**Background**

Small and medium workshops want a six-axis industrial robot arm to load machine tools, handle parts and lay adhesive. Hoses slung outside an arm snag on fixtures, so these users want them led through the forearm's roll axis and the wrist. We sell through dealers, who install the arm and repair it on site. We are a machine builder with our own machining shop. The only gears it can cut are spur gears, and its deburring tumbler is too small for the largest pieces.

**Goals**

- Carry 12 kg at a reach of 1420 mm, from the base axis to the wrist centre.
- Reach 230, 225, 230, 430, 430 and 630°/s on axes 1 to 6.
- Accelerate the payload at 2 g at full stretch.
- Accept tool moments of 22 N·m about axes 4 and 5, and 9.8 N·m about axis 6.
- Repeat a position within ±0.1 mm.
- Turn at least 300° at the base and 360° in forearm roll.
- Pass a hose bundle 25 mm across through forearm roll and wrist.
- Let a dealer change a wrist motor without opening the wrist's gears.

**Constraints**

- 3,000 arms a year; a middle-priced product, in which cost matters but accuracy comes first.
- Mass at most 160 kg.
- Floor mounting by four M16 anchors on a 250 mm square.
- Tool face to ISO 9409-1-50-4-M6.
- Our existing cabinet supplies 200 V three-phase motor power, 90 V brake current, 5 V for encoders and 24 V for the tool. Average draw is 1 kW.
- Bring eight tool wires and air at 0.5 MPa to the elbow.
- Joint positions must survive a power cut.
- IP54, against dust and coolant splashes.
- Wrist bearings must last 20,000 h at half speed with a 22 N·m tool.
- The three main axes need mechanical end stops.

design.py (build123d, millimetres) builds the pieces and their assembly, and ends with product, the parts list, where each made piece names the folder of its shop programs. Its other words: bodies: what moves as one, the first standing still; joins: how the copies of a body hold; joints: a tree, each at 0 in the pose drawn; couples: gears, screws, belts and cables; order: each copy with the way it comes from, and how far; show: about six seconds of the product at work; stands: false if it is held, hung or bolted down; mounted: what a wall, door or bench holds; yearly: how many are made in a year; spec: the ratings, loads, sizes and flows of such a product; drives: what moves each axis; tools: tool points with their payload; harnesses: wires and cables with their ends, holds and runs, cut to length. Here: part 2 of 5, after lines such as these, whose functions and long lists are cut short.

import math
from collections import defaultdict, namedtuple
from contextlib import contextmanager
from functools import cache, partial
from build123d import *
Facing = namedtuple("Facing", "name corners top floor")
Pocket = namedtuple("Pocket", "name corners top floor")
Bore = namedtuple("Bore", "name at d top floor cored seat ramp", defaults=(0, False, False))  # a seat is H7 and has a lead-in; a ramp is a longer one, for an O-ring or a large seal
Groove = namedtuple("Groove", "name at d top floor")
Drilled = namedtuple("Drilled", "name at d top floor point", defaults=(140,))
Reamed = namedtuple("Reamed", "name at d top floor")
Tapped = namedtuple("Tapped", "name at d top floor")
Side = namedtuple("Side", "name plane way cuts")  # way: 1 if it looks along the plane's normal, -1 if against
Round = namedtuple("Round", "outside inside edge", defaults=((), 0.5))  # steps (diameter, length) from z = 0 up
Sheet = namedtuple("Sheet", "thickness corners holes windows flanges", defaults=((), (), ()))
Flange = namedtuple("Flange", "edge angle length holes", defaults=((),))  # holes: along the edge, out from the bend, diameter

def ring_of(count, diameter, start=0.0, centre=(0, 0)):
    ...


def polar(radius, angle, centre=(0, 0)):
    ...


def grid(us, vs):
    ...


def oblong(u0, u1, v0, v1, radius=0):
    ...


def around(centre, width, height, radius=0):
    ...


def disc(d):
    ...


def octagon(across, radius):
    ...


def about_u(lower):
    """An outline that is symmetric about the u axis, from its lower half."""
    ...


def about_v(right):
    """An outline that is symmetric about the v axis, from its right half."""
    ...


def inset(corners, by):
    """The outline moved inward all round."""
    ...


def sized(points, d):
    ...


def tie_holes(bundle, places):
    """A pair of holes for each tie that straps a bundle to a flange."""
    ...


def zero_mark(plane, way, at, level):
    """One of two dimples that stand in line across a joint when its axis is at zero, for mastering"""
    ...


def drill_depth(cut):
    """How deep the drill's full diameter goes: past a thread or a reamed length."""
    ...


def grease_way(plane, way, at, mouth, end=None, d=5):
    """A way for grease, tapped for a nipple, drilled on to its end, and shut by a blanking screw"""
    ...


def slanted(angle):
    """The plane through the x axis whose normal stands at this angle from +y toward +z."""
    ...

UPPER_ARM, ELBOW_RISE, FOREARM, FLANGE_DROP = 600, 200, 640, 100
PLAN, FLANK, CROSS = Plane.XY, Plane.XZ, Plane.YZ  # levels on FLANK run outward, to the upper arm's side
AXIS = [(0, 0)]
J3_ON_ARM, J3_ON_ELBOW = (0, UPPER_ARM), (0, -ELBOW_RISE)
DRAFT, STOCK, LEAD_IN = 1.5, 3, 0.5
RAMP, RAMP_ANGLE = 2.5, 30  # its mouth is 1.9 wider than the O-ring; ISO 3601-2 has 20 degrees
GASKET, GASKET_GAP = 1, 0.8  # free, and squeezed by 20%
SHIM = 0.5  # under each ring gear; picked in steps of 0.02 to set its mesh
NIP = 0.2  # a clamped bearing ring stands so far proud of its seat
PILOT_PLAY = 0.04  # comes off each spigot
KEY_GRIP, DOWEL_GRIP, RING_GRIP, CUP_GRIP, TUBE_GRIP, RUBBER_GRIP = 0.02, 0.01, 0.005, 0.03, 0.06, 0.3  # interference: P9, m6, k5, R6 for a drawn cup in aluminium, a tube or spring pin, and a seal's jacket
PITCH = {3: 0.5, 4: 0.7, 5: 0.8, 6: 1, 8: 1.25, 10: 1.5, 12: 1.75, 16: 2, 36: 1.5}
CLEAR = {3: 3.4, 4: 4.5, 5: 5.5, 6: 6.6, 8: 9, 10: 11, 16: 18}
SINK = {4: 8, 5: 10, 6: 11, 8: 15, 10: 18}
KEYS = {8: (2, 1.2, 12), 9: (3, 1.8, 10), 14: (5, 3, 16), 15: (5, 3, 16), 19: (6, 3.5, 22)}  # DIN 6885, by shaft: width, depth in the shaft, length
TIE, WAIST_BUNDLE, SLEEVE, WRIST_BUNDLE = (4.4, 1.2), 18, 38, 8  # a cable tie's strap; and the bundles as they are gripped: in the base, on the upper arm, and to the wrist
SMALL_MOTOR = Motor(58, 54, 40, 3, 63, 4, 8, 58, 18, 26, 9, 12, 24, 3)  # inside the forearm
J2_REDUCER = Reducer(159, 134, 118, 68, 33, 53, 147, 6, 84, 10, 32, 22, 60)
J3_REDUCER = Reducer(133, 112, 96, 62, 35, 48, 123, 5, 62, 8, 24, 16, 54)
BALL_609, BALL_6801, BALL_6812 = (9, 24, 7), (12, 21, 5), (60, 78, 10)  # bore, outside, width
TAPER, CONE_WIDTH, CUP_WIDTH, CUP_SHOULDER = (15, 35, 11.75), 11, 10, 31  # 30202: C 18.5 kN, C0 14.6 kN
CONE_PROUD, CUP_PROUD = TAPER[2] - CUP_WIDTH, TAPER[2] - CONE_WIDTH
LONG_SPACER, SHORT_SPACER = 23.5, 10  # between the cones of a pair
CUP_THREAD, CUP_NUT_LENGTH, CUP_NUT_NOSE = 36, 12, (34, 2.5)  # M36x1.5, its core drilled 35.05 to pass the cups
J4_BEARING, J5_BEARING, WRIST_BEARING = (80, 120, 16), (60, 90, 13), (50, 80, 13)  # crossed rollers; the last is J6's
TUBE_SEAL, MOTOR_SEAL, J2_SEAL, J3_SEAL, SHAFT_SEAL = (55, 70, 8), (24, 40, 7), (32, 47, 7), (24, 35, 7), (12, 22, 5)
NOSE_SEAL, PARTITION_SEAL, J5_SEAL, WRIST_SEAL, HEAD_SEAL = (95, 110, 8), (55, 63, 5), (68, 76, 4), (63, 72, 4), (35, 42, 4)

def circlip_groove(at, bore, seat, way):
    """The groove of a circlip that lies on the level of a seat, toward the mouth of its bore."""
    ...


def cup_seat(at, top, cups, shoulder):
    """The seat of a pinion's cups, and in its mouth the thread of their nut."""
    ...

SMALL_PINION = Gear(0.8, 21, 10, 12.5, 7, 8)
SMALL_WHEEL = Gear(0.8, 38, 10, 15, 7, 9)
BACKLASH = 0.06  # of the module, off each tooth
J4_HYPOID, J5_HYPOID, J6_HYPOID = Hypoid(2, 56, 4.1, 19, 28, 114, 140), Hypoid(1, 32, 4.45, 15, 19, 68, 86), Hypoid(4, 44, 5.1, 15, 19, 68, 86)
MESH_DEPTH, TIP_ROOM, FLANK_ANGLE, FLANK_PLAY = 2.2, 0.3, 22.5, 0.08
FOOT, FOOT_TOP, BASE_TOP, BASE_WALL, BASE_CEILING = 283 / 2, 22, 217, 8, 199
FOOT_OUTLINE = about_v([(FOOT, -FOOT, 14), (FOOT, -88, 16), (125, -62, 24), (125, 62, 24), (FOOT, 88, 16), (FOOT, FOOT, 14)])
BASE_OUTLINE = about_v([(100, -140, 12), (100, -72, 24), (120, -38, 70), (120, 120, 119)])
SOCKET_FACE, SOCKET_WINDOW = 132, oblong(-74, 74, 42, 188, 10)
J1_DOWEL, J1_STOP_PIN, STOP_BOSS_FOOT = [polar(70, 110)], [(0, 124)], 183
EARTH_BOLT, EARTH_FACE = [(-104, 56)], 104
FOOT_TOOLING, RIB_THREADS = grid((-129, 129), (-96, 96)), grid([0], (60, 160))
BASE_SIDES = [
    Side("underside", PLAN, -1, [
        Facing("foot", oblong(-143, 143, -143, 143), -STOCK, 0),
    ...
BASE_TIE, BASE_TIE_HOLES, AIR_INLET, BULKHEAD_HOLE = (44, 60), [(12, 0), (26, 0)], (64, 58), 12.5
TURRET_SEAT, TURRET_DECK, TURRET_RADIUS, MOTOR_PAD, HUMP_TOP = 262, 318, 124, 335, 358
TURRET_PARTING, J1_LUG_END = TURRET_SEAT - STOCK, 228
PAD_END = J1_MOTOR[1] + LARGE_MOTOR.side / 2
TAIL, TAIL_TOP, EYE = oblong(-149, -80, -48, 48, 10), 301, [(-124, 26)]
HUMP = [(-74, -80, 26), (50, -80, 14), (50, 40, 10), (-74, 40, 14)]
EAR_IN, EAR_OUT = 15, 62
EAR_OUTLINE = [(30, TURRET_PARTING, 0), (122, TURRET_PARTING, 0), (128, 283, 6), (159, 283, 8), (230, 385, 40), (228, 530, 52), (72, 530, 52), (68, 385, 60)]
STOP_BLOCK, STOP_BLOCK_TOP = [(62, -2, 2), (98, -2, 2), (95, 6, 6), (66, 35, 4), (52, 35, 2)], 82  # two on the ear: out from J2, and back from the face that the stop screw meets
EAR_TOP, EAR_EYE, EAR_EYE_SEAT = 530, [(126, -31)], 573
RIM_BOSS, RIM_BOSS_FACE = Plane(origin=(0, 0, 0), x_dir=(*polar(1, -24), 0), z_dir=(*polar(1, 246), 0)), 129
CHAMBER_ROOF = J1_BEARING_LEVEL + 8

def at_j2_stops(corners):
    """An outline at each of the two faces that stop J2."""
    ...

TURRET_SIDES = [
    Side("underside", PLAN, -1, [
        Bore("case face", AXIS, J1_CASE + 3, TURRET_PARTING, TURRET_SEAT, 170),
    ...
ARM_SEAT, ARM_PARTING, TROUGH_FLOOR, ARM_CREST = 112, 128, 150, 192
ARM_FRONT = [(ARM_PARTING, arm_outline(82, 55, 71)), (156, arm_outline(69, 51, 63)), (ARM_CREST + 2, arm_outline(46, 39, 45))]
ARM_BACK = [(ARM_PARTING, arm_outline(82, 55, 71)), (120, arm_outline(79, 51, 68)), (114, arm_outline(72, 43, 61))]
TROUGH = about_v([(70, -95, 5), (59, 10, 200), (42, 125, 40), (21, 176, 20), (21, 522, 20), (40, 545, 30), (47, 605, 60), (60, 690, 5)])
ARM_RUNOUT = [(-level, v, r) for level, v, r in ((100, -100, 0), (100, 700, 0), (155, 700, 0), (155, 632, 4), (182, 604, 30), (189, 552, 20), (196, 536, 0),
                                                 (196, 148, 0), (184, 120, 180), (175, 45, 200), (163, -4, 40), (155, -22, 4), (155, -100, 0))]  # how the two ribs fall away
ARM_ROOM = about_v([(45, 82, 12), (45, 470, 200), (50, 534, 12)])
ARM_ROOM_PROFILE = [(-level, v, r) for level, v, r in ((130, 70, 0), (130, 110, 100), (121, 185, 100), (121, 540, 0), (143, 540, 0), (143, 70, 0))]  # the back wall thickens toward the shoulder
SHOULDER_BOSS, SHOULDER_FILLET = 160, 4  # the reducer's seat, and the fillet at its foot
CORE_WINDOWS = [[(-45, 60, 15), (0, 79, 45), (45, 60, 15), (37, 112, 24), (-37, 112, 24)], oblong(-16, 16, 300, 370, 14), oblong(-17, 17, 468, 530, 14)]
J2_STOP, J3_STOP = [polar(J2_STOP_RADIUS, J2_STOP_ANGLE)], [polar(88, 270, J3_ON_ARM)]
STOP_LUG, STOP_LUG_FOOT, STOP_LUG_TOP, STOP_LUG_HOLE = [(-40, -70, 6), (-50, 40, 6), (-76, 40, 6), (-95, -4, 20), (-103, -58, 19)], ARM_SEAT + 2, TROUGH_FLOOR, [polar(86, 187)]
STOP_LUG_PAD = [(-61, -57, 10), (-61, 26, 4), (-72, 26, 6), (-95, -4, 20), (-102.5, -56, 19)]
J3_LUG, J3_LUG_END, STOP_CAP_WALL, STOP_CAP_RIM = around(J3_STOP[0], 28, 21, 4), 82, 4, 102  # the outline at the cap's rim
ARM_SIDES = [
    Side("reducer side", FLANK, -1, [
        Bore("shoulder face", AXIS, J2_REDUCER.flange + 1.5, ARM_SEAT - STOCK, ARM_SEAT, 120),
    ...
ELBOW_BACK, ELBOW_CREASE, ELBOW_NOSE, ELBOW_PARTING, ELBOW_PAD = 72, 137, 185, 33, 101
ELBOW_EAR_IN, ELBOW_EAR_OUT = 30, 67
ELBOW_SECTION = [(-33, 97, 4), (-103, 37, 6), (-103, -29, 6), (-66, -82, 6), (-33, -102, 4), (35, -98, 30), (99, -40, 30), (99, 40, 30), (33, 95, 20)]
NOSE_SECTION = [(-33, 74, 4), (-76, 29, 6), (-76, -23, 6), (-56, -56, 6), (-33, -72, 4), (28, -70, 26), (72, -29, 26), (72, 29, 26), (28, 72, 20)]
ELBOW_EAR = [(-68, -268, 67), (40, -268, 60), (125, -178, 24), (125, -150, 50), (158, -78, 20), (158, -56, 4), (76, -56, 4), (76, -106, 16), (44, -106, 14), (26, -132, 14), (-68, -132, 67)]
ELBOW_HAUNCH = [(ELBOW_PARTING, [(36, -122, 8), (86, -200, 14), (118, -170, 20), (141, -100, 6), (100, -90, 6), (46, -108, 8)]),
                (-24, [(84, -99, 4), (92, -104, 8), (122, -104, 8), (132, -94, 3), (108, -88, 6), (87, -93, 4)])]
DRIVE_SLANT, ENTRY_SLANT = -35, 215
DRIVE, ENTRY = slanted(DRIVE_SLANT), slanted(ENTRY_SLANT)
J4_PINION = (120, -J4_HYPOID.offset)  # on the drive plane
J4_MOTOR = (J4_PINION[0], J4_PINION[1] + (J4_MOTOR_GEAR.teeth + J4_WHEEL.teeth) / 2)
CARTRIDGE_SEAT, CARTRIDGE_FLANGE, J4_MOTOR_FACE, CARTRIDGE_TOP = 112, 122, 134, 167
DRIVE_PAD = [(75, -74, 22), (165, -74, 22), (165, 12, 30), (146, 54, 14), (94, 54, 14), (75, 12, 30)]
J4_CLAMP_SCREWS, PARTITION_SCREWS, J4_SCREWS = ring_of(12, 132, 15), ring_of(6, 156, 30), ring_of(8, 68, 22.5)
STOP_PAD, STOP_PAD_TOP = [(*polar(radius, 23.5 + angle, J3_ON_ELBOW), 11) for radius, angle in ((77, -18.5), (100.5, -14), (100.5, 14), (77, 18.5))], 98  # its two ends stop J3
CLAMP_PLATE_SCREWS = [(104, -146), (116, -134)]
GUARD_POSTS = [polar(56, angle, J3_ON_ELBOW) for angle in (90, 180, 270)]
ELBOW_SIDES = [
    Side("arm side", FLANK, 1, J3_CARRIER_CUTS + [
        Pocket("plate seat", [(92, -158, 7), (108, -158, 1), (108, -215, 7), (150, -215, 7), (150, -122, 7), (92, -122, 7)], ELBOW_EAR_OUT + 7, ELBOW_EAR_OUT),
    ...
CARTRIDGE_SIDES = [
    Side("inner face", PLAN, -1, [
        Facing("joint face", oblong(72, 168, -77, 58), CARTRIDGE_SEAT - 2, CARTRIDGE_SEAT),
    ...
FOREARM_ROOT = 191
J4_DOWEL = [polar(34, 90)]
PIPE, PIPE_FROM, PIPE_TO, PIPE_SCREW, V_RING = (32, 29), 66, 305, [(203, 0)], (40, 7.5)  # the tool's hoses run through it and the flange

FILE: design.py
CLAMP_PLATE_TIE, BRANCH_BUNDLE, ELBOW_TIES = [(126, -177), (166, -139)], 9, grid([16], (10, 22))  # the tie of the J3 and J4 branch, and those of the loop
CLAMP_PLATE = Sheet(3, [(122, -210, 3), (181, -152, 3), (177, -130, 0), (131, -130, 0), (131, -135, 1), (127, -135, 1), (127, -125, 2), (95, -125, 5), (95, -155, 5), (117, -155, 2)],
                    sized(CLAMP_PLATE_SCREWS, CLEAR[6]) + sized(CLAMP_PLATE_TIE, 5), (), [Flange(2, 90, 28, tie_holes(SLEEVE, ELBOW_TIES))])
GUARD_POST, AIR_OUTLET, TOOL_SOCKET = Round([(12, 172)]), (62, -140), (30, -136)
MOTOR_GUARD = Sheet(3, [(-76, -278, 4), (118, -278, 4), (118, -196, 4), (78, -196, 6), (78, -112, 4), (-76, -112, 4)],
                    sized(GUARD_POSTS, CLEAR[6]) + sized([(-67, -121), (-67, -269)], 6) + sized([AIR_OUTLET, TOOL_SOCKET], BULKHEAD_HOLE))
MOTOR_GUARD_FACE = ELBOW_EAR_IN - GUARD_POST.outside[0][1] - MOTOR_GUARD.thickness

# ---------------------------------------------------------------- forearm, about the J4 axis
FOREARM_END, FOREARM_BACK, FOREARM_FLOOR, COVER_SEAT, WRIST_CROWN = 505, 26, 31, 92, 110
FOREARM_PARTING, END_FLANGE = COVER_SEAT + 2, 486
FOREARM_OUTLINE = about_u([(FOREARM_ROOT - 9, -52.5, 3), (240, -57, 100), (420, -57, 400), (FOREARM_END + 4, -53, 4)])
FOREARM_ROOM = about_u([(208, -48, 9), (245, -51.5, 100), (420, -51.5, 400), (470, -49.5, 9)])
FOREARM_COVER_SCREWS = grid((238, 300, 367, 434), (-52, 52)) + grid([198], (-37, 37)) + grid([475], (-28, 28))
J5_PINION, J6_PINION = (-85.6, J5_HYPOID.offset), (-88.4, -J6_HYPOID.offset)  # y, z of the hypoid pinions
WRIST_PINIONS = [J5_PINION, J6_PINION]
J5_MOTOR, J6_MOTOR = WRIST_MOTORS = [(y + SMALL_PINION.module * (SMALL_PINION.teeth + SMALL_WHEEL.teeth) / 2, z) for y, z in WRIST_PINIONS]
J5_MOTOR_FACE, J6_MOTOR_FACE, REAR_BEARING, SHAFT_SEAL_SEAT, SHAFT_BEARING = 313, 429, 474, 485, 492
BRACKET_THICK, BRACKET_FOOT, BRACKET_SCREWS, BRACKET_DOWELS = 13, 29, grid([8], (-7, 7)), grid([8], (-16, 16))
COUPLING = (25, 26)  # each motor lifts out with its bracket, and the wrist stays shut
OLDHAM_HUB, OLDHAM_BORE = 10, 14  # the disc is bored to slide round the end of the motor's shaft and key
WRIST_SCREWS_OUT, WRIST_SCREWS_IN, WRIST_DOWELS = [(-98.5, -41), (-103, 0), (-98.5, 41)], grid([-35], (-24, 24)), grid([-80], (-44, 44))
CABLE_WAY = 20.5  # the radius at which the wrist's wires lie on the pipe
CLIP_EYE, CLIP_REACH, CLIP_SLANT, PIPE_CLIP, STANDPIPE_CLIP = 8.2, 5.3, 14, (87, 340), (378, 90)  # each clip by level and angle


def bracket_seat(motor):
    return -motor[0] - BRACKET_FOOT


def under_bracket(points, motor, face):
    return [(face + u, motor[1] + v) for u, v in points]


BRACKETS = [(J5_MOTOR, J5_MOTOR_FACE), (J6_MOTOR, J6_MOTOR_FACE)]
FOREARM_SIDES = [
    Side("cover side", FLANK, 1, [
        Pocket("cover seat", oblong(174, END_FLANGE - 4.5, -70, 70, 11), FOREARM_PARTING + 1, COVER_SEAT),
        Pocket("flange back", oblong(END_FLANGE - 24, END_FLANGE, -70, 70, 11), WRIST_CROWN + 1, COVER_SEAT + 1.5),
        *[Pocket("bracket seat", around((face + BRACKET_THICK / 2, motor[1]), 26, 53, 8.5), bracket_seat(motor) + STOCK, bracket_seat(motor)) for motor, face in BRACKETS],
        Tapped("cover screws", FOREARM_COVER_SCREWS, 4, COVER_SEAT, COVER_SEAT - 8)]),
    Side("back", FLANK, -1, [cut for motor, face in BRACKETS for cut in (
        Bore("bracket screw seats", under_bracket(BRACKET_SCREWS, motor, face), 11, FOREARM_BACK - 1, FOREARM_BACK + 1),
        Drilled("bracket screws", under_bracket(BRACKET_SCREWS, motor, face), CLEAR[5], FOREARM_BACK + 1, bracket_seat(motor) + 1),
        Reamed("bracket dowels", under_bracket(BRACKET_DOWELS, motor, face), 4, FOREARM_BACK, bracket_seat(motor) + 1))] + [
        Bore("pipe screw way", PIPE_SCREW, 8, -48, -30),
        Tapped("pipe screw", PIPE_SCREW, 6, -30, -13)]),
    Side("root", CROSS, -1, [
        Facing("root face", oblong(-98, 60, -60, 60), FOREARM_ROOT - 6, FOREARM_ROOT),
        Bore("spindle pilot", AXIS, PARTITION_SEAL[0], FOREARM_ROOT, FOREARM_ROOT + 5, 0, True),
        Bore("cable way", [(-CABLE_WAY, 0)], 13, FOREARM_ROOT + 5, FOREARM_ROOT + 28),
        Bore("pipe seat", AXIS, PIPE[0] + 0.1, FOREARM_ROOT + 5, PIPE_TO, 0, True),
        Tapped("spindle screws", J4_SCREWS, 6, FOREARM_ROOT, FOREARM_ROOT + 13),
        Reamed("dowel", J4_DOWEL, 6, FOREARM_ROOT, FOREARM_ROOT + 9)]),
    Side("wrist end", CROSS, 1, [
        Facing("wrist face", oblong(-114, -22, -58, 58), FOREARM_END + 5, FOREARM_END),
        Bore("bearing seats", WRIST_MOTORS, BALL_609[1], FOREARM_END, SHAFT_BEARING, 0, True),
        circlip_groove(WRIST_MOTORS, BALL_609[1], SHAFT_BEARING + BALL_609[2], 1),
        Bore("seal seats", WRIST_MOTORS, SHAFT_SEAL[1], SHAFT_BEARING, SHAFT_SEAL_SEAT, 0, True),
        Bore("rear bearing seat", [J6_MOTOR], BALL_6801[1], SHAFT_SEAL_SEAT, REAR_BEARING, 0, True),
        Bore("shaft ways", WRIST_MOTORS, 18, SHAFT_SEAL_SEAT, REAR_BEARING - 7),
        Bore("end screw recesses", WRIST_PINIONS, 14, FOREARM_END, FOREARM_END - 3),
        Drilled("outer wrist screws", WRIST_SCREWS_OUT, CLEAR[5], FOREARM_END, END_FLANGE - 1),
        Tapped("inner wrist screws", WRIST_SCREWS_IN, 6, FOREARM_END, FOREARM_END - 15),
        Reamed("dowels", WRIST_DOWELS, 4, FOREARM_END, FOREARM_END - 6)])]
FOREARM_COVER_RIM = about_u([(192, -47, 8), (236, -56.5, 40), (420, -56.5, 400), (480.5, -54, 5)])
FOREARM_COVER_EAVE = about_u([(196, -42, 8), (238, -55.5, 40), (420, -55.5, 400), (480, -52.5, 5)])
FOREARM_COVER_CROWN = about_u([(225, -17, 8), (247, -20, 40), (420, -21, 400), (476, -19, 5)])
COVER_LEVEL, COVER_EAVE, COVER_CROWN, COVER_SCREW_SEAT = COVER_SEAT + GASKET_GAP, 101, WRIST_CROWN, 97
FOREARM_COVER_SIDES = [
    Side("joint face", FLANK, -1, [
        Facing("rim", oblong(188, 484, -60, 60), COVER_LEVEL - 1, COVER_LEVEL),
        Drilled("screws", FOREARM_COVER_SCREWS, CLEAR[4], COVER_LEVEL, COVER_SCREW_SEAT + 1)]),
    Side("outside", FLANK, 1, [Bore("screw seats", FOREARM_COVER_SCREWS, 12, COVER_CROWN + 1, COVER_SCREW_SEAT)])]
FOREARM_GASKET = Sheet(GASKET, FOREARM_COVER_RIM, sized(FOREARM_COVER_SCREWS, 4.2), [about_u([(211, -44, 6), (240, -47.5, 20), (468, -47.5, 6)])])
MOTOR_BRACKET = [(-27, -26.5, 3), (BRACKET_FOOT + 2, -26.5, 4), (BRACKET_FOOT + 2, 26.5, 4), (-27, 26.5, 3)]
SMALL_MOTOR_SCREWS = ring_of(4, SMALL_MOTOR.circle, 45)
MOTOR_BRACKET_SIDES = [
    Side("motor face", CROSS, -1, [
        Facing("motor face", oblong(-29, 33, -29, 29), -2, 0),
        Bore("motor pilot", AXIS, SMALL_MOTOR.pilot, 0, 4, 0, True),
        Bore("coupling way", AXIS, 28, 4, BRACKET_THICK + 1),
        Tapped("motor screws", SMALL_MOTOR_SCREWS, SMALL_MOTOR.screw, 0, 9.5)]),
    Side("foot", FLANK, -1, [
        Facing("foot", oblong(-2, BRACKET_THICK + 2, -29, 29), -BRACKET_FOOT - 2, -BRACKET_FOOT),
        Tapped("screws", BRACKET_SCREWS, 5, -BRACKET_FOOT, 12.5 - BRACKET_FOOT),
        Reamed("dowels", BRACKET_DOWELS, 4, -BRACKET_FOOT, 6 - BRACKET_FOOT)])]
SHAFT_GAP = {J5_MOTOR_FACE: 3, J6_MOTOR_FACE: 5}  # J6's tail ends inside its hub, so that the Oldham coupling parts along that hub's tongue
SHAFT_TAIL, PINION_LENGTH = 12, SMALL_PINION.width + SMALL_PINION.hub_length


def drive_shaft(face):
    """From a motor's coupling, through the lip seal that keeps the wrist's oil, to its pinion"""
    body = SHAFT_BEARING - face - SMALL_MOTOR.reach - SHAFT_GAP[face] - SHAFT_TAIL
    return Round([(SMALL_MOTOR.shaft, SHAFT_TAIL), (SHAFT_SEAL[0], body), (BALL_609[0], BALL_609[2] - NIP), (SMALL_PINION.bore, PINION_LENGTH)])


J5_SHAFT, J6_SHAFT = drive_shaft(J5_MOTOR_FACE), drive_shaft(J6_MOTOR_FACE)

# ---------------------------------------------------------------- wrist, about its centre
WRIST_ROOT, WRIST_BACK, WRIST_PARTING, WRIST_SEAT = FOREARM_END - FOREARM, 52, 100, 101
WRIST_OUTLINE = about_u([(WRIST_ROOT - 4, -53, 4), (22, -53.5, 14), (53.5, -22, 14)])
WRIST_COVER_OUTLINE, WRIST_COVER_TOP = about_u([(-52.5, -25, 12), (-22, -52.5, 12), (22, -52.5, 12), (52.5, -22, 12)]), 109
WRIST_COVER_SCREWS = [polar(50, sign * angle) for angle in (22.5, 67.5, 112.5, 143) for sign in (1, -1)]
WRIST_PLUGS, OIL_PLUG = [(25, 32), (41, 0), (25, -32), (-23, 2)], [(4, 34)]
J5_CLAMP_FROM, J5_BEARING_LEVEL, J5_SHOULDER, WRIST_CHAMBER = 51, 57, (82, 4), 88  # the bearing goes in from the head's side
J5_SEAL_SEAT, J5_CLAMP_SEAT, J5_GEAR_LEVEL = J5_CLAMP_FROM + 1.5, J5_BEARING_LEVEL + 2, J5_BEARING_LEVEL + J5_BEARING[2]
J5_CLAMP_SCREWS, J5_SCREWS, J5_DOWEL = ring_of(8, 98, 22.5), ring_of(8, 50, 270)[1:], [polar(25, 270)]
J5_TEETH, J6_TEETH = -J5_PINION[0] - J5_HYPOID.head / 2 + MESH_DEPTH, -J6_PINION[0] + J6_HYPOID.head / 2 - MESH_DEPTH  # the levels of the rings' tips
PINION_COLLAR, PINION_TIP = -66, -25
PINION_NUT = PINION_COLLAR - 2 * CONE_WIDTH - LONG_SPACER
WRIST_GEAR = WRIST_ROOT + 1
WRIST_FLANGE = WRIST_ROOT + 12
WRIST_SIDES = [
    Side("cover side", FLANK, 1, [
        Pocket("cover seat", about_u([(-61, -26, 12), (-17, -70, 11), (70, -70, 11)]), WRIST_CROWN + 1, WRIST_SEAT),
        Bore("gear chamber", AXIS, WRIST_CHAMBER, WRIST_SEAT, J5_GEAR_LEVEL + J5_SHOULDER[1], 72),
        Tapped("cover screws", WRIST_COVER_SCREWS, 4, WRIST_SEAT, WRIST_SEAT - 8)]),
    Side("back", FLANK, -1, [
        *[Pocket("screw notch", oblong(WRIST_FLANGE, WRIST_FLANGE + 48, v - 11, v + 11, 5.5), FOREARM_BACK - 1, 42) for _, v in WRIST_SCREWS_IN],
        Pocket("clamp ring seat", oblong(-58, 68, -68, 68, 11), J5_CLAMP_SEAT - STOCK, J5_CLAMP_SEAT),
        Bore("J5 bearing seat", AXIS, J5_BEARING[1], J5_CLAMP_SEAT, J5_GEAR_LEVEL, 72, True),
        Bore("shoulder", AXIS, J5_SHOULDER[0], J5_GEAR_LEVEL, J5_GEAR_LEVEL + J5_SHOULDER[1] + 1, 72),
        Tapped("clamp ring screws", J5_CLAMP_SCREWS, 4, J5_CLAMP_SEAT, J5_CLAMP_SEAT + 9.5)]),
    Side("root", CROSS, -1, [
        Facing("joint face", oblong(-114, -22, -58, 58), WRIST_ROOT - 5, WRIST_ROOT),
        Bore("spur pinion chambers", WRIST_MOTORS, 20, WRIST_ROOT, WRIST_ROOT + 15),
        Bore("spur gear chambers", WRIST_PINIONS, CUP_THREAD + 0.4, WRIST_ROOT, WRIST_ROOT + 15),
        *cup_seat(WRIST_PINIONS, WRIST_ROOT + 15, PINION_NUT + CONE_PROUD, PINION_COLLAR - CONE_PROUD),
        Bore("cage reliefs", WRIST_PINIONS, CUP_SHOULDER, PINION_COLLAR - CONE_PROUD, PINION_COLLAR + 1),
        Bore("collar ways", WRIST_PINIONS, 21, PINION_COLLAR + 1, PINION_COLLAR + 4),
        Bore("pinion ways", WRIST_PINIONS, 17, PINION_COLLAR + 4, -34),
        Tapped("outer screws", WRIST_SCREWS_OUT, 5, WRIST_ROOT, WRIST_ROOT + 12),
        Drilled("inner screws", WRIST_SCREWS_IN, CLEAR[6], WRIST_ROOT, WRIST_FLANGE + 1),
        Reamed("dowels", WRIST_DOWELS, 4, WRIST_ROOT, WRIST_ROOT + 7)]),
    zero_mark(CROSS, 1, (-J5_CLAMP_SEAT - 3, 0), 52.5)]
WRIST_COVER_LEVEL, WRIST_SCREW_SEAT = WRIST_SEAT + GASKET_GAP, 106
WRIST_COVER_SIDES = [
    Side("joint face", FLANK, -1, [Facing("joint face", oblong(-56, 56, -56, 56), WRIST_COVER_LEVEL - 1, WRIST_COVER_LEVEL)]),
    Side("outside", FLANK, 1, [
        Bore("screw seats", WRIST_COVER_SCREWS, 9, WRIST_COVER_TOP + 1, WRIST_SCREW_SEAT),
        Drilled("screws", WRIST_COVER_SCREWS, CLEAR[4], WRIST_SCREW_SEAT, WRIST_SEAT),
        Bore("plug seats", WRIST_PLUGS, 12, WRIST_COVER_TOP + 1, WRIST_COVER_TOP - 1),
        Bore("oil plug seat", OIL_PLUG, 20, WRIST_COVER_TOP + 1, WRIST_COVER_TOP - 1),
        Tapped("plugs", WRIST_PLUGS, 5, WRIST_COVER_TOP - 1, WRIST_SEAT - 3),
        Tapped("oil plug", OIL_PLUG, 10, WRIST_COVER_TOP - 1, WRIST_SEAT - 3)])]
WRIST_GASKET = Sheet(GASKET, about_u([(-60, -25.5, 12), (-31, -54, 10), (23, -54, 8), (54, -23, 8)]), sized(WRIST_COVER_SCREWS, 4.2) + [(0, 0, 89)])
# The clamp ring is centred by the bearing, and carries the seal, which is pressed in on the bench from the bearing's side, onto a shoulder.
J5_CLAMP_NIP = 0.15  # it grips the narrowest outer ring, and the screws still draw its rim shut on the housing
J5_CLAMP_THICK = J5_CLAMP_SEAT - J5_CLAMP_FROM - J5_CLAMP_NIP
J5_CLAMP_RING = Round([(105, J5_CLAMP_THICK)], [(J5_SEAL[1] - 4, J5_SEAL_SEAT - J5_CLAMP_FROM), (J5_SEAL[1], J5_BEARING_LEVEL - J5_SEAL_SEAT), (J5_BEARING[1] + PILOT_PLAY, J5_CLAMP_FROM + J5_CLAMP_THICK - J5_BEARING_LEVEL)])
J5_CLAMP_RING_SIDES = [Side("face", PLAN, -1, [Bore("screw flutes", J5_CLAMP_SCREWS, SINK[4], 0, 4), Drilled("screws", J5_CLAMP_SCREWS, CLEAR[4], 4, J5_CLAMP_THICK + 1)])]
HEAD_FACE, HEAD_SEAT, HEAD_DECK, J5_HUB_FROM = 50, -58, -2, 42
HUB_PILOT, CROSS_BEARING, J5_RING_WEB = 42, 41, 5  # a pilot at each end of the hub centres the head and the ring gear
HUB_CUP = CROSS_BEARING + TAPER[2] - J5_HUB_FROM
HUB_NIP = 0.02  # each hub is faced to suit the measured width of its bearing, so that the thin ring gear lies on both and stays flat
HUB_FACE = J5_GEAR_LEVEL - HUB_NIP - J5_HUB_FROM
J5_HUB = Round([(HUB_PILOT - PILOT_PLAY, HEAD_FACE - J5_HUB_FROM), (J5_SEAL[0], J5_BEARING_LEVEL - HEAD_FACE), (J5_BEARING[0], J5_BEARING[2] - HUB_NIP), (HUB_PILOT - PILOT_PLAY, 4 + HUB_NIP)],
               [(TAPER[1], HUB_CUP), (28, SHORT_SPACER - 2 * CUP_PROUD), (TAPER[1], HUB_CUP + 2)])
J5_HUB_SIDES = [Side("gear end", PLAN, 1, [Drilled("screws", J5_SCREWS, CLEAR[4], HUB_FACE, 7), Reamed("dowel", J5_DOWEL, 4, HUB_FACE, 7)])]
J5_SHIM = Sheet(SHIM, disc(66), sized(J5_SCREWS + J5_DOWEL, CLEAR[4]) + [(0, 0, HUB_PILOT + 0.4)])
HEAD_OUTLINE = about_v([(44, -54, 10), (52, -20, 60), (52, 52, 51)])
J6_HOUSING_SCREWS, J6_SCREWS = ring_of(8, 92, 22.5), ring_of(6, 43)
J6_PILOT, J6_PILOT_DEPTH, J6_ABUTMENT = 84, 4, (57, 1)  # the housing's spigot; and the step that meets the bearing's inner ring alone
J6_BEARING_TOP = HEAD_SEAT + J6_PILOT_DEPTH
J6_BEARING_LEVEL = J6_BEARING_TOP - WRIST_BEARING[2]
HEAD_SIDES = [
    Side("flange side", PLAN, -1, [
        Facing("housing face", oblong(-55, 55, -57, 55), HEAD_SEAT - 2, HEAD_SEAT),
        Bore("housing pilot", AXIS, J6_PILOT, HEAD_SEAT, J6_BEARING_TOP, 62, True),
        Bore("gear chamber", AXIS, 73, J6_BEARING_TOP, -10, 28),
        Bore("seal seat", AXIS, HEAD_SEAL[1], -10, -5, 28, True),
        Bore("spindle way", AXIS, 37, -5, HEAD_DECK + 1, 28),
        Tapped("housing screws", J6_HOUSING_SCREWS, 4, HEAD_SEAT, HEAD_SEAT + 9)]),
    Side("hub side", FLANK, 1, [
        Facing("hub face", oblong(-48, 48, -62, 38), HEAD_FACE + 5, HEAD_FACE),
        Bore("hub pilot", AXIS, HUB_PILOT, HEAD_FACE, 26, 0, True),
        Tapped("hub screws", J5_SCREWS, 4, HEAD_FACE, HEAD_FACE - 11.5),
        Tapped("accessory threads", grid((-38, 38), [-48]), 5, HEAD_FACE, HEAD_FACE - 8),
        Reamed("dowel", J5_DOWEL, 4, HEAD_FACE, HEAD_FACE - 8)]),
    grease_way(FLANK, -1, (0, HEAD_SEAT + 10), -52), zero_mark(FLANK, 1, (0, HEAD_SEAT + 2.5), HEAD_FACE)]
J6_HOUSING_FROM, J6_DRAIN, J6_DRAIN_SEAT = -92, [(0, 16)], -44
J6_HOUSING = Round([(89, 25), (100, 9 - NIP), (J6_PILOT - PILOT_PLAY, J6_PILOT_DEPTH)], [(WRIST_SEAL[1], J6_BEARING_LEVEL - J6_HOUSING_FROM), (WRIST_BEARING[1], WRIST_BEARING[2] - NIP)], 0.8)
J6_HOUSING_SIDES = [Side("tool end", PLAN, -1, [Bore("screw flutes", J6_HOUSING_SCREWS, 9, 0, 29), Drilled("screws", J6_HOUSING_SCREWS, CLEAR[4], 29, 35)]), zero_mark(PLAN, -1, (-40, 0), 0),
                    Side("flank", CROSS, -1, [Bore("drain seat", J6_DRAIN, 11, J6_DRAIN_SEAT - 1, J6_DRAIN_SEAT), Tapped("drain plug", J6_DRAIN, 5, J6_DRAIN_SEAT, J6_DRAIN_SEAT + 10)])]
TOOL_FLANGE = Round([(63, FLANGE_DROP + J6_BEARING_LEVEL - J6_ABUTMENT[1]), J6_ABUTMENT, (WRIST_BEARING[0], WRIST_BEARING[2] - NIP), (HEAD_SEAL[0], 52 + NIP)], [(31.5, 6), (29, 92)])  # ISO 9409-1-50-4-M6
TOOL_FLANGE_SIDES = [
    Side("tool face", PLAN, -1, [Tapped("tool screws", ring_of(4, 50, 45), 6, 0, 10), Reamed("tool dowel", [polar(25, 0)], 6, 0, 8)]),
    Side("gear seat", PLAN, 1, [Tapped("gear screws", J6_SCREWS, 4, 46 - NIP, 36)]), zero_mark(CROSS, -1, (0, 4), -WRIST_SEAL[0] / 2)]
J6_SHIM = Sheet(SHIM, disc(J6_ABUTMENT[0]), sized(J6_SCREWS, CLEAR[4]) + [(0, 0, HEAD_SEAL[0] + 0.5)])
# Spacers come in steps of 0.01: the outer one takes up the end play of its stack, and the inner one sets the preload.
SPACERS = {f"{kind} {ring} spacer": Round([(outside, length - less)], [(bore, length - less)], 0.3) for kind, length in (("Long", LONG_SPACER), ("Short", SHORT_SPACER))
           for ring, outside, bore, less in (("inner", 19.5, TAPER[0] + 0.2, 0), ("outer", TAPER[1] - 0.1, 29, 2 * CUP_PROUD))}
J4_RING_WEB, J6_RING_BACK, BEVEL_WEB = 19, 100.5, -32
CROSS_SHIM = CROSS_BEARING + 2 * CONE_WIDTH + SHORT_SPACER
CROSS_SHAFT_KEY, CROSS_SHAFT_END = 84, 95

# ---------------------------------------------------------------- seals, plugs and cells
O_RING_CORD, O_RING_GLAND, O_RING_GROOVE, O_RING_AT = 2.5, 2, 3.4, 6
END_WASHERS = {"End washer M3": (3.2, 12, 1), "End washer M6": (6.4, 25, 3), "Thrust washer M6": (6.4, 20, 2.5)}
SEALING_WASHERS = {5: (5.2, 9, 1), 6: (6.2, 10, 1), 8: (8.2, 14, 1), 10: (10.2, 18, 1), 12: (12.2, 17, 1.5)}
POWER_THREAD, POWER_PLUG, ENCODER_THREAD, ENCODER_PLUG = 23, (55, 48), 12, 36
SMALL_SOCKET, SMALL_PLUGS = 36, [(-9, 10.4), (8, 13.4)]
SOCKET_DEPTH, BATTERY_DEPTH, BATTERY_MOUTH = 16, 34, 20
CELL, CELLS, LID_SCREWS = (26.2, 50), grid((-41.4, -13.8, 13.8, 41.4), [0]), [(-27.6, 12), (27.6, -12)]  # IEC LR14
TOOTHED_WASHER, SIGHT_GLASS = (5.3, 10, 0.6), (12, 3)
BUSH_GRIP = 1.6  # on the diameter of the split rubber bush, which it closes on the bundle
BULKHEAD_THREAD, BULKHEAD_SHANK, BULKHEAD_KEY, LOCK_NUT = 12, 18, 15, 3


# ================================================================ features
def corner_arcs(corners):
    """Start, middle and end of the arc at each corner; one point three times at a sharp one."""
    arcs = []
    for before, (u, v, r), after in zip(corners[-1:] + corners[:-1], corners, corners[1:] + corners[:1]):
        tip = Vector(u, v)
        a, b = (Vector(*before[:2]) - tip).normalized(), (Vector(*after[:2]) - tip).normalized()
        half = math.radians(a.get_angle(b)) / 2
        arcs.append((tip + a * (r / math.tan(half)), tip + (a + b).normalized() * (r / math.sin(half) - r), tip + b * (r / math.tan(half))) if r else (tip, tip, tip))
    return arcs


def shape(corners, plane=PLAN, level=0.0):
    """The sketch of an outline at a level of a plane."""
    arcs = corner_arcs(corners)
    with BuildSketch(plane.offset(level)) as sketch:
        with BuildLine():
            for (start, middle, end), following in zip(arcs, arcs[1:] + arcs[:1]):
                if start != end:
                    ThreePointArc(start, middle, end)
                if end != following[0]:
                    Line(end, following[0])
        make_face()
    return sketch.sketch


def slab(corners, start, end, plane=PLAN, mode=Mode.ADD):
    extrude(shape(corners, plane, start), end - start, dir=plane.z_dir, mode=mode)


def rods(points, d, start, end, plane=PLAN, mode=Mode.ADD):
    with Locations(*[plane.location * Pos(*at, (start + end) / 2) for at in points]):
        Cylinder(d / 2, abs(end - start), mode=mode)


def holes(points, d, start, end, plane=PLAN):
    rods(points, d, start, end, plane, Mode.SUBTRACT)


def tiers(plane, levels, edge=0.0, ruled=True):
    """A solid lofted through (level, outline) pairs, its last edge rounded."""
    with BuildPart() as body:
        loft([shape(corners, plane, level) for level, corners in levels], ruled=ruled)
        if edge:
            fillet([e for e in body.edges() if abs(plane.to_local_coords(e @ 0.5).Z - levels[-1][0]) < 1e-4], edge)
    return body.part


def vault(eave, crown):
    """A crowned flank between two (level, outline) pairs: half way in, it has risen by 70%."""
    between = [tuple((a + b) / 2 for a, b in zip(*pair)) for pair in zip(eave[1], crown[1])]
    return tiers(FLANK, [eave, (0.3 * eave[0] + 0.7 * crown[0], between), crown], ruled=False)


def taper(start, end, draft=DRAFT):
    return abs(end - start) * math.tan(math.radians(draft))


def lump(plane, corners, start, end, edge=0.0, draft=DRAFT):
    """A drafted block that narrows from start to end."""
    return tiers(plane, [(start, corners), (end, inset(corners, taper(start, end, draft)))], edge)


def boss(plane, at, d, start, end, edge=0.0, draft=DRAFT):
    """A drafted round boss that narrows from start to end."""
    with BuildPart() as body:
        Cone(d / 2, d / 2 - taper(start, end, draft), abs(end - start), align=(Align.CENTER, Align.CENTER, Align.MIN))
        if edge:
            fillet(body.edges().sort_by(Axis.Z)[-1], edge)
    return plane.location * Pos(*at, start) * Rot(0 if end > start else 180, 0, 0) * body.part


def spun(points):
    """A solid turned about z from (radius, z) points."""
    with BuildPart() as body:
        with BuildSketch(Plane.XZ):
            with BuildLine():
                Polyline(*points, close=True)
            make_face()
        revolve(axis=Axis.Z)
    return body.part


def contour(steps, edge, way):
    """(radius, z) along the outside (way 1) or the bore (way -1) of a turned piece, with each outer corner chamfered."""
    points, z = [], 0
    for k, (d, length) in enumerate(steps):
        for neighbour, level, inward in ((k - 1, z, 1), (k + 1, z + length, -1)):
            drop = way * (d - steps[neighbour][0]) / 2 if 0 <= neighbour < len(steps) else 2 * edge
            c = min(edge, drop / 2)
            points += [(d / 2 - way * c, level), (d / 2, level + inward * c)][::inward] if c > 0 else [(d / 2, level)]
        z += length
    return points


def turned(size, start=0.0):
    outside = contour(size.outside, size.edge, 1)
    inside = contour(size.inside, size.edge, -1) if size.inside else [(0, 0), (0, outside[-1][1])]
    return spun([(r, start + z) for r, z in outside + inside[::-1]])


def tap_drill(d):
    return round(d - PITCH[d] + 0.01, 1)


def lead_in(cut):
    """The length of a seat's lead-in, and its angle to the axis."""
    return (RAMP, RAMP_ANGLE) if getattr(cut, "ramp", False) else (LEAD_IN, 45)


def hole_form(cut):
    """What a round cut takes away, from its mouth at z = 0 downward."""
    r, depth = cut.d / 2, abs(cut.top - cut.floor)
    if isinstance(cut, (Bore, Groove)):
        length, angle = lead_in(cut)
        mouth = [(r + taper(0, length, angle), 0), (r, -length)] if isinstance(cut, Bore) and cut.seat else [(r, 0)]
        return spun([(0, 0), *mouth, (r, -depth), (0, -depth)])
    core = tap_drill(cut.d) / 2 if isinstance(cut, Tapped) else r - 0.1 if isinstance(cut, Reamed) else r
    pilot = [(core, -depth), (core, -drill_depth(cut))] if core < r else []
    return spun([(0, 0), (r, 0), (r, -depth), *pilot, (0, -drill_depth(cut) - core / math.tan(math.radians(getattr(cut, "point", 140) / 2)))])


def machine(sides):
    """Cuts the faces, pockets, bores and holes of each side from the piece being built."""
    for side in sides:
        for cut in side.cuts:
            if isinstance(cut, (Facing, Pocket)):
                slab(cut.corners, cut.floor, cut.top, side.plane, Mode.SUBTRACT)
            else:
                form = hole_form(cut)
                with Locations(*[side.plane.location * Pos(*at, cut.top) * Rot(90 - 90 * side.way, 0, 0) for at in cut.at]):
                    add(form, mode=Mode.SUBTRACT)


def bend(sheet, flange):
    """A flange's width, the plane at its root, the axis of its bend, and the plane of its leg."""
    start, end = (Vector(*sheet.corners[k % len(sheet.corners)][:2]) for k in (flange.edge, flange.edge + 1))
    root, centre = Plane(origin=start, x_dir=end - start, z_dir=(0, 0, 1)), sheet.thickness * (2 if flange.angle > 0 else -1)
    leg = Plane(root.location * Pos(0, 0, centre) * Rot(-flange.angle, 0, 0) * Pos(0, 0, -centre))
    return (end - start).length, root, Axis(start + Vector(0, 0, centre), (start - end) * flange.angle), leg


def folded(sheet):
    """A sheet piece: its flat face on z = 0, and each flange bent at an inner radius of one thickness."""
    t = sheet.thickness
    with BuildPart() as piece:
        slab(sheet.corners, 0, t)
        for window in sheet.windows:
            slab(window, 0, t, mode=Mode.SUBTRACT)
        for d in sorted({hole[2] for hole in sheet.holes}):
            holes([hole[:2] for hole in sheet.holes if hole[2] == d], d, 0, t)
        for flange in sheet.flanges:
            width, root, hinge, leg = bend(sheet, flange)
            revolve(shape(oblong(0, width, 0, t), Plane(root.location * FLANK.location)), hinge, abs(flange.angle))
            slab([(0, -flange.length, 3), (width, -flange.length, 3), (width, 0, 0), (0, 0, 0)], 0, t, leg)
            for along, out, d in flange.holes:
                holes([(along, -out)], d, 0, t, leg)
    return piece.part


def half_tooth_angle(module, teeth, r):
    """Half the thickness of a 20 degree involute tooth at a radius, in degrees."""
    pitch = module * teeth / 2
    roll = [math.acos(min(pitch * math.cos(math.radians(20)) / radius, 1)) for radius in (pitch, r)]
    return math.degrees((math.pi / 2 - BACKLASH) / teeth + math.tan(roll[0]) - roll[0] - math.tan(roll[1]) + roll[1])


def toothed(gear):
    """The sketch of a spur gear, with a tooth on +x."""
    pitch = gear.module * gear.teeth / 2
    base, root, tip = pitch * math.cos(math.radians(20)), pitch - 1.25 * gear.module, pitch + gear.module
    half_tooth = partial(half_tooth_angle, gear.module, gear.teeth)
    foot = max(base, root)
    radii = [foot + (tip - foot) * k for k in (0, 0.15, 0.4, 0.7, 1)]
    with BuildSketch() as sketch:
        with BuildLine():
            for k in range(gear.teeth):
                mid, step = 360 * k / gear.teeth, 360 / gear.teeth
                for sign in (-1, 1):
                    Spline(*[polar(r, mid + sign * half_tooth(r)) for r in radii])
                    if foot > root:
                        Line(polar(root, mid + sign * half_tooth(foot)), polar(foot, mid + sign * half_tooth(foot)))
                ThreePointArc(polar(tip, mid - half_tooth(tip)), polar(tip, mid), polar(tip, mid + half_tooth(tip)))
                ThreePointArc(polar(root, mid + half_tooth(foot)), polar(root, mid + step / 2), polar(root, mid + step - half_tooth(foot)))
        make_face()
    return sketch.sketch


def keyway_reach(bore):
    width, depth, _ = KEYS[bore]
    return bore / 2 + width - depth + 0.2


def keyway(bore, start, end):
    """The keyway of a hub, on +x."""
    slab(oblong(0, keyway_reach(bore), -KEYS[bore][0] / 2, KEYS[bore][0] / 2), start, end, mode=Mode.SUBTRACT)


def keyseat(shaft, middle, length):
    """The key's pocket in a shaft, on +x."""
    width, depth = KEYS[shaft][0] - KEY_GRIP, KEYS[shaft][1]
    return Pocket("keyseat", around((0, middle), width, length, width / 2), shaft / 2, shaft / 2 - depth)


def keyed(shaft, *middles, length=None):
    return [Side("keyseats", CROSS, 1, [keyseat(shaft, middle, length or KEYS[shaft][2]) for middle in middles])]


# ================================================================ castings
@cache
def base_skin():
    with BuildPart() as skin:
        add(lump(PLAN, FOOT_OUTLINE, -STOCK, FOOT_TOP, 3))
        add(lump(PLAN, BASE_OUTLINE, -STOCK, BASE_TOP + STOCK, 6))
        add(lump(PLAN, oblong(-19, 19, 95, 141, 17), -STOCK, BASE_TOP + STOCK, 3))  # rib under the J1 stop pin
        add(lump(PLAN, oblong(-30, 30, 92, 141, 22), STOP_BOSS_FOOT, BASE_TOP + STOCK, 2))
        rods(RIB_THREADS, 24, -FOOT, -125, FLANK)
        add(lump(PLAN, oblong(-EARTH_FACE - 4, EARTH_FACE + 4, -118, -90, 6), -STOCK, 72, 4))
        slab(oblong(-110, 110, 26, 230), SOCKET_FACE + 1.5, FOOT, FLANK, Mode.SUBTRACT)
    return skin.part


@cache
def base_room():
    with BuildPart() as room:
        add(lump(PLAN, [(u, max(v, -123), r) for u, v, r in inset(BASE_OUTLINE, BASE_WALL)], -STOCK, BASE_CEILING, 0))
        slab(SOCKET_WINDOW, 100, 142, FLANK)
        rods(AXIS, 54, BASE_CEILING, BASE_TOP + STOCK)
    return room.part


def make_base():
    with BuildPart() as base:
        add(base_skin())
        add(base_room(), mode=Mode.SUBTRACT)
        machine(BASE_SIDES)
    return base.part


@cache
def turret_skin():
    lean = taper(TURRET_PARTING, 540, 1.1)
    with BuildPart() as ear:
        slab(EAR_OUTLINE, 0, 80, FLANK)
        slab([(-EAR_OUT - 2 - lean, TURRET_PARTING, 0), (-EAR_IN + 2 + lean, TURRET_PARTING, 0), (-EAR_IN + 2, 540, 0), (-EAR_OUT - 2, 540, 0)], 0, 250, CROSS, Mode.INTERSECT)
        fillet([e for face in ear.faces().sort_by(SortBy.AREA)[-2:] for e in face.edges() if e.center().Z > TURRET_PARTING + 1], 5)
    with BuildPart() as skin:
        add(spun([(0, TURRET_PARTING), (TURRET_RADIUS + 1, TURRET_PARTING), (TURRET_RADIUS, 288), (TURRET_RADIUS - 10, TURRET_DECK), (0, TURRET_DECK)]))
        fillet(skin.edges().filter_by(GeomType.CIRCLE).sort_by(Axis.Z)[1:], 5)
        add(boss(PLAN, (0, 0), 186, TURRET_DECK - 4, CHAMBER_ROOF, 4))
        add(lump(PLAN, TAIL, TURRET_PARTING, TAIL_TOP, 4))
        add(boss(PLAN, EYE[0], 34, TAIL_TOP - 6, TURRET_DECK + 1, 2, 4))
        add(lump(PLAN, HUMP, TURRET_DECK - 10, HUMP_TOP + STOCK, 6))
        add(lump(PLAN, oblong(-65, 65, 20, PAD_END, 14), TURRET_PARTING, MOTOR_PAD + STOCK, 2))
        add(ear.part)
        add(boss(PLAN, EAR_EYE[0], 33, EAR_TOP - 10, EAR_EYE_SEAT + STOCK, 2))
        add([lump(FLANK, corners, EAR_OUT - 20, STOP_BLOCK_TOP, 1.5, 0.5) for corners in at_j2_stops(STOP_BLOCK)])
        add(lump(PLAN, oblong(-135, -114, -10, 10, 4), TURRET_PARTING, J1_LUG_END, 2))  # J1 stop lug
        add(tiers(PLAN, [(TURRET_PARTING, oblong(-134, -115, -26, 26, 4)), (239, oblong(-133, -116, -9, 9, 4))]))  # its gussets
        add(lump(Plane(origin=(0, 0, 0), x_dir=RIM_BOSS.z_dir), oblong(110, RIM_BOSS_FACE, -12, 12, 3), TURRET_PARTING, 288, 2))
        add(lump(PLAN, [(-34, -118.5, 2), (0, -123.5, 60), (24, -120.5, 2), (24, -113.5, 2), (0, -116, 60), (-34, -111, 2)], TURRET_PARTING, 241, 1))  # zero mark tab
    return skin.part


@cache
def turret_room():
    return spun([(0, TURRET_PARTING), (88, TURRET_PARTING), (87, 279), (82, 279), (81, 314), (26, 314), (26, HUMP_TOP + STOCK), (0, HUMP_TOP + STOCK)])


def make_turret():
    with BuildPart() as turret:
        add(turret_skin())
        add(turret_room(), mode=Mode.SUBTRACT)
        machine(TURRET_SIDES)
    return turret.part


@cache
def upper_arm_skin():
    with BuildPart() as skin:
        add(tiers(FLANK, ARM_FRONT, ruled=False))
        add(tiers(FLANK, [(ARM_CREST + 4, inset(TROUGH, -1.6)), (TROUGH_FLOOR, TROUGH)], 4), mode=Mode.SUBTRACT)
        slab(ARM_RUNOUT, -90, 90, CROSS, Mode.INTERSECT)
        add(tiers(FLANK, ARM_BACK, ruled=False))
        add(boss(FLANK, (0, 0), SHOULDER_BOSS, ARM_PARTING, ARM_SEAT - STOCK))
        fillet(skin.edges(Select.NEW), SHOULDER_FILLET)
        add(boss(FLANK, J3_ON_ARM, 139, ARM_PARTING, ARM_SEAT - STOCK))
        add(lump(FLANK, inset(J3_LUG, -taper(118, STOP_CAP_RIM)), 118, J3_LUG_END, 2))
        add(tiers(FLANK, [(116, around(J3_STOP[0], 50, 24, 6)), (STOP_CAP_RIM + 1, inset(J3_LUG, 0.5))]))
        add(lump(FLANK, STOP_LUG_PAD, ARM_PARTING, STOP_LUG_TOP + 2, 3))
        add(lump(FLANK, STOP_LUG, ARM_PARTING, 140, 4, 6))
        add(lump(FLANK, STOP_LUG, ARM_PARTING, STOP_LUG_FOOT, 3))
    return skin.part


def grease_rooms():
    return [boss(FLANK, at, reducer.case - 2 * STOCK + 2, ARM_SEAT - 22, 137, 5, 3) for at, reducer in (((0, 0), J2_REDUCER), (J3_ON_ARM, J3_REDUCER))]


@cache
def upper_arm_room():
    with BuildPart() as room:
        slab(ARM_ROOM, ARM_SEAT, TROUGH_FLOOR, FLANK)
        slab(ARM_ROOM_PROFILE, -60, 60, CROSS, Mode.INTERSECT)
        fillet(room.edges().filter_by(Axis.Z), 6)
        for window in CORE_WINDOWS:
            slab(window, ARM_PARTING + 4, TROUGH_FLOOR, FLANK)
        slab(oblong(-60, 60, J3_STOP[0][1] - 26, 560), ARM_SEAT, ARM_SEAT + 18, FLANK, Mode.SUBTRACT)  # a thicker wall under the elbow's stop lug
    return room.part


def make_upper_arm():
    with BuildPart() as arm:
        add(upper_arm_skin())
        add([upper_arm_room(), *grease_rooms()], mode=Mode.SUBTRACT)
        machine(ARM_SIDES)
    return arm.part


@cache
def elbow_skin():
    back, nose = ELBOW_BACK - 6, ELBOW_NOSE + 5
    pad = [(u, DRIVE.from_local_coords((u, v, CARTRIDGE_SEAT + 2)).Z, r) for u, v, r in DRIVE_PAD]
    with BuildPart() as skin:
        add(tiers(CROSS, [(back, ELBOW_SECTION), (ELBOW_CREASE, ELBOW_SECTION), (nose, NOSE_SECTION)]))
        slab([(back + 2, -110, 0), (nose - 2, -110, 0), (nose, -ELBOW_PARTING, 0), (nose - 3.5, 110, 0), (back + 3.5, 110, 0), (back, -ELBOW_PARTING, 0)], -120, 120, mode=Mode.INTERSECT)
        add(lump(FLANK, oblong(74, 133, 80, ELBOW_PAD + 3.5, 4), ELBOW_PARTING, -32, 2))
        add(lump(FLANK, oblong(74, 133, 80, ELBOW_PAD + 3.5, 4), ELBOW_PARTING, ELBOW_PARTING + 4, 0, 20))
        add(lump(FLANK, oblong(ELBOW_BACK - 2, 100, -25, 34, 2), 102, 104))  # label pad
        add(drive_boss(min(v for _, v, _ in pad)))
        add(lump(FLANK, ELBOW_EAR, ELBOW_PARTING, ELBOW_EAR_OUT + 2, 3))
        add(tiers(FLANK, ELBOW_HAUNCH))
        add(boss(FLANK, J3_ON_ELBOW, 130, ELBOW_PARTING, ELBOW_EAR_IN - 2))
        add(lump(FLANK, STOP_PAD, ELBOW_EAR_OUT, STOP_PAD_TOP, 2))
    return skin.part


def drive_boss(lowest):
    """The slanted pad that carries the J4 cartridge"""
    outline = [(90, lowest - 4, 14), (150, lowest - 4, 14), (169, -76, 24), (169, 62, 30), (71, 62, 12), (71, -76, 24)]
    with BuildPart() as pad:
        add(lump(FLANK, outline, ELBOW_PARTING, -145))
        add(lump(FLANK, outline, ELBOW_PARTING, ELBOW_PARTING + 3, 0, 30))
        split(bisect_by=DRIVE.offset(CARTRIDGE_SEAT + 2), keep=Keep.BOTTOM)
        split(bisect_by=slanted(DRIVE_SLANT + 80).offset(94), keep=Keep.BOTTOM)
    return pad.part


@cache
def elbow_room():
    return CROSS.location * spun([(0, 60), (81, 60), (80, 101), (71, 101), (69, 153), (56, 153), (55.5, 169), (50, 169), (49, 195), (0, 195)])


def make_elbow_housing():
    with BuildPart() as housing:
        add(elbow_skin())
        add(elbow_room(), mode=Mode.SUBTRACT)
        machine(ELBOW_SIDES)
    return housing.part


@cache
def cartridge_skin():
    with BuildPart() as skin:
        add(lump(PLAN, [(75, -74, 22), (165, -74, 22), (165, 10, 20), (152, 22, 8), (152, 55, 6), (88, 55, 6), (88, 22, 8), (75, 10, 20)], CARTRIDGE_SEAT - 2, CARTRIDGE_FLANGE, 2, 2))
        add(lump(PLAN, around(J4_MOTOR, 62, 62, 6), CARTRIDGE_SEAT, J4_MOTOR_FACE + 2, 0, 2))
        add(lump(PLAN, oblong(105, 135, J4_PINION[1], 0, 2), CARTRIDGE_SEAT, J4_MOTOR_FACE - 2, 0, 2))
        add(boss(PLAN, J4_PINION, 49, CARTRIDGE_SEAT, CARTRIDGE_TOP + 2, 2, 2))
        add([boss(PLAN, at, 31, top + 2, CARTRIDGE_SEAT - 2) for at, top in ((J4_PINION, CARTRIDGE_TOP), (J4_MOTOR, J4_MOTOR_FACE))], mode=Mode.SUBTRACT)
    return skin.part


def make_j4_cartridge():
    with BuildPart() as cartridge:
        add(cartridge_skin())
        machine(CARTRIDGE_SIDES)
    return cartridge.part


def hub_section(radius, reach=None):
    """The forearm's root across the J4 axis: round on the far side, running into the beam on the near one"""
    return about_u([(-50, -radius - 2, 2), (reach or radius, -radius + 1, radius - 2)])


@cache
def forearm_room():
    with BuildPart() as room:
        add(lump(FLANK, FOREARM_ROOM, FOREARM_PARTING, FOREARM_FLOOR, 6))
        for u, v in FOREARM_COVER_SCREWS[:8]:
            add(boss(FLANK, (u, v), 11.4, FOREARM_FLOOR - 1, FOREARM_PARTING + 1), mode=Mode.SUBTRACT)
        for motor, face in BRACKETS:
            add(lump(FLANK, around((face + BRACKET_THICK / 2, motor[1]), 18, 46, 4), FOREARM_FLOOR - 1, bracket_seat(motor) + 2, 0, 10), mode=Mode.SUBTRACT)
        add(tiers(FLANK, [(FOREARM_FLOOR + 8, about_u([(214, -37, 12), (250, -35, 20), (288, -14, 10)])), (-22, about_u([(216, -24, 12), (240, -22, 12), (254, -12, 10)]))], 6))  # cable way from the J4 axis
    return room.part


@cache
def forearm_skin():
    with BuildPart() as skin:
        add(lump(FLANK, FOREARM_OUTLINE, FOREARM_PARTING, FOREARM_BACK + 8))
        add(tiers(FLANK, [(FOREARM_BACK + 8, rim := inset(FOREARM_OUTLINE, taper(FOREARM_PARTING, FOREARM_BACK + 8))), (FOREARM_BACK, [(u, v - math.copysign(5, v), r) for u, v, r in inset(rim, 0.3)])]))
        add(tiers(CROSS, [(FOREARM_ROOT - 6, hub_section(49)), (230, hub_section(43)), (262, hub_section(33)), (304, hub_section(16, -27))], ruled=False))
        slab([(180, -100, 0), (FOREARM_ROOT - 5.5, -100, 0), (FOREARM_ROOT - 1.5, 52, 0), (180, 52, 0)], -60, 60, mode=Mode.SUBTRACT)  # draft of the root face
        add(tiers(FLANK, [(FOREARM_PARTING, oblong(END_FLANGE - 2, FOREARM_END + 3.5, -52.5, 52.5, 2)), eave := (WRIST_PARTING, oblong(END_FLANGE - 1.7, FOREARM_END + 3.2, -52, 52, 2))]))
        add(vault(eave, (WRIST_CROWN, oblong(END_FLANGE - 1, FOREARM_END + 2.5, -20, 20, 2))))
    return skin.part


def make_forearm():
    with BuildPart() as forearm:
        add(forearm_skin())
        add(forearm_room(), mode=Mode.SUBTRACT)
        machine(FOREARM_SIDES)
    return forearm.part


@cache
def forearm_cover_skin():
    with BuildPart() as skin:
        add(tiers(FLANK, [(COVER_LEVEL - 1, FOREARM_COVER_RIM), (COVER_EAVE, FOREARM_COVER_EAVE)]))
        add(vault((COVER_EAVE, FOREARM_COVER_EAVE), (COVER_CROWN, FOREARM_COVER_CROWN)))
        add(tiers(FLANK, [(COVER_CROWN - 3, oblong(217, 306, -25, 25, 8)), (COVER_CROWN + 2.5, oblong(234, 286, -4, 4, 3))]))  # hip over the J5 plugs
    return skin.part


@cache
def forearm_cover_room():
    return tiers(FLANK, [(COVER_LEVEL - 1, about_u([(206, -38, 8), (242, -46.5, 20), (469, -46.5, 8)])), (COVER_EAVE, about_u([(208, -34, 8), (242, -42, 20), (465, -42, 8)])),
                         (COVER_CROWN - 3, about_u([(226, -19, 8), (247, -23, 20), (464, -23, 8)]))])


def make_forearm_cover():
    with BuildPart() as cover:
        add(forearm_cover_skin())
        add(forearm_cover_room(), mode=Mode.SUBTRACT)
        machine(FOREARM_COVER_SIDES)
    return cover.part


@cache
def wrist_housing_skin():
    with BuildPart() as skin:
        add(lump(FLANK, WRIST_OUTLINE, WRIST_PARTING, WRIST_BACK, 2.5))
        add(lump(FLANK, octagon(106, 14), WRIST_PARTING, WRIST_SEAT + 2, 0, 3))
        add(vault((WRIST_PARTING, oblong(WRIST_ROOT - 3.5, -20, -52, 52, 4)), (WRIST_CROWN, oblong(WRIST_ROOT - 2.8, -50, -20, 20, 4))))
        add(tiers(FLANK, [(WRIST_BACK + 4, oblong(WRIST_ROOT - 2.6, -72, -51, 51, 5)), (FOREARM_BACK, oblong(WRIST_ROOT - 1.8, WRIST_FLANGE + 3, -46, 46, 5))]))
        add(lump(FLANK, oblong(-116.5, -54, -43, 43, 10), FOREARM_BACK, 63.5, 4, 3), mode=Mode.SUBTRACT)  # lightening pocket
        add(lump(FLANK, oblong(-66, 80, -80, 80, 10), WRIST_BACK, J5_CLAMP_SEAT - 2, 0, 45), mode=Mode.SUBTRACT)  # step for the clamp ring
        add(boss(FLANK, (0, 0), J5_BEARING[1] - 4, WRIST_BACK, J5_GEAR_LEVEL - 2, 2), mode=Mode.SUBTRACT)
    return skin.part


@cache
def wrist_housing_room():
    floor, step = J5_GEAR_LEVEL - 2, J5_GEAR_LEVEL + J5_SHOULDER[1] + 2
    return FLANK.location * spun([(0, floor), (38.7, floor), (39, step), (41.3, step), (42.5, WRIST_CROWN), (0, WRIST_CROWN)])


def make_wrist_housing():
    with BuildPart() as housing:
        add(wrist_housing_skin())
        add(wrist_housing_room(), mode=Mode.SUBTRACT)
        machine(WRIST_SIDES)
    return housing.part


@cache
def wrist_cover_skin():
    with BuildPart() as skin:
        add(lump(FLANK, WRIST_COVER_OUTLINE, WRIST_COVER_LEVEL - 1, WRIST_COVER_TOP - 1, 1.5, 4))
        add(lump(FLANK, [(-33, -20, 12), (-12, -40, 12), (30, -40, 14), (48, 0, 20), (30, 44, 14), (-10, 46, 12), (-33, 20, 12)], WRIST_COVER_TOP - 1, WRIST_COVER_TOP, 0, 40))
    return skin.part


def make_wrist_cover():
    with BuildPart() as cover:
        add(wrist_cover_skin())
        machine(WRIST_COVER_SIDES)
    return cover.part


@cache
def wrist_head_skin():
    with BuildPart() as hood:
        add(tiers(FLANK, [(HEAD_FACE + 4, about_v([(37, -12, 0), (35, 35, 33)])), (21, about_v([(32, -12, 0), (25, 25, 24)]))]))
        slab([(-HEAD_FACE - 2.6, -12, 0), (-21, -12, 0), (-23, 36, 0), (-HEAD_FACE - 1.2, 36, 0)], -50, 50, CROSS, Mode.INTERSECT)
    with BuildPart() as skin:
        add(lump(PLAN, HEAD_OUTLINE, HEAD_SEAT - 2, HEAD_DECK, 7))
        add(hood.part)  # over the bevel pinion
    return skin.part
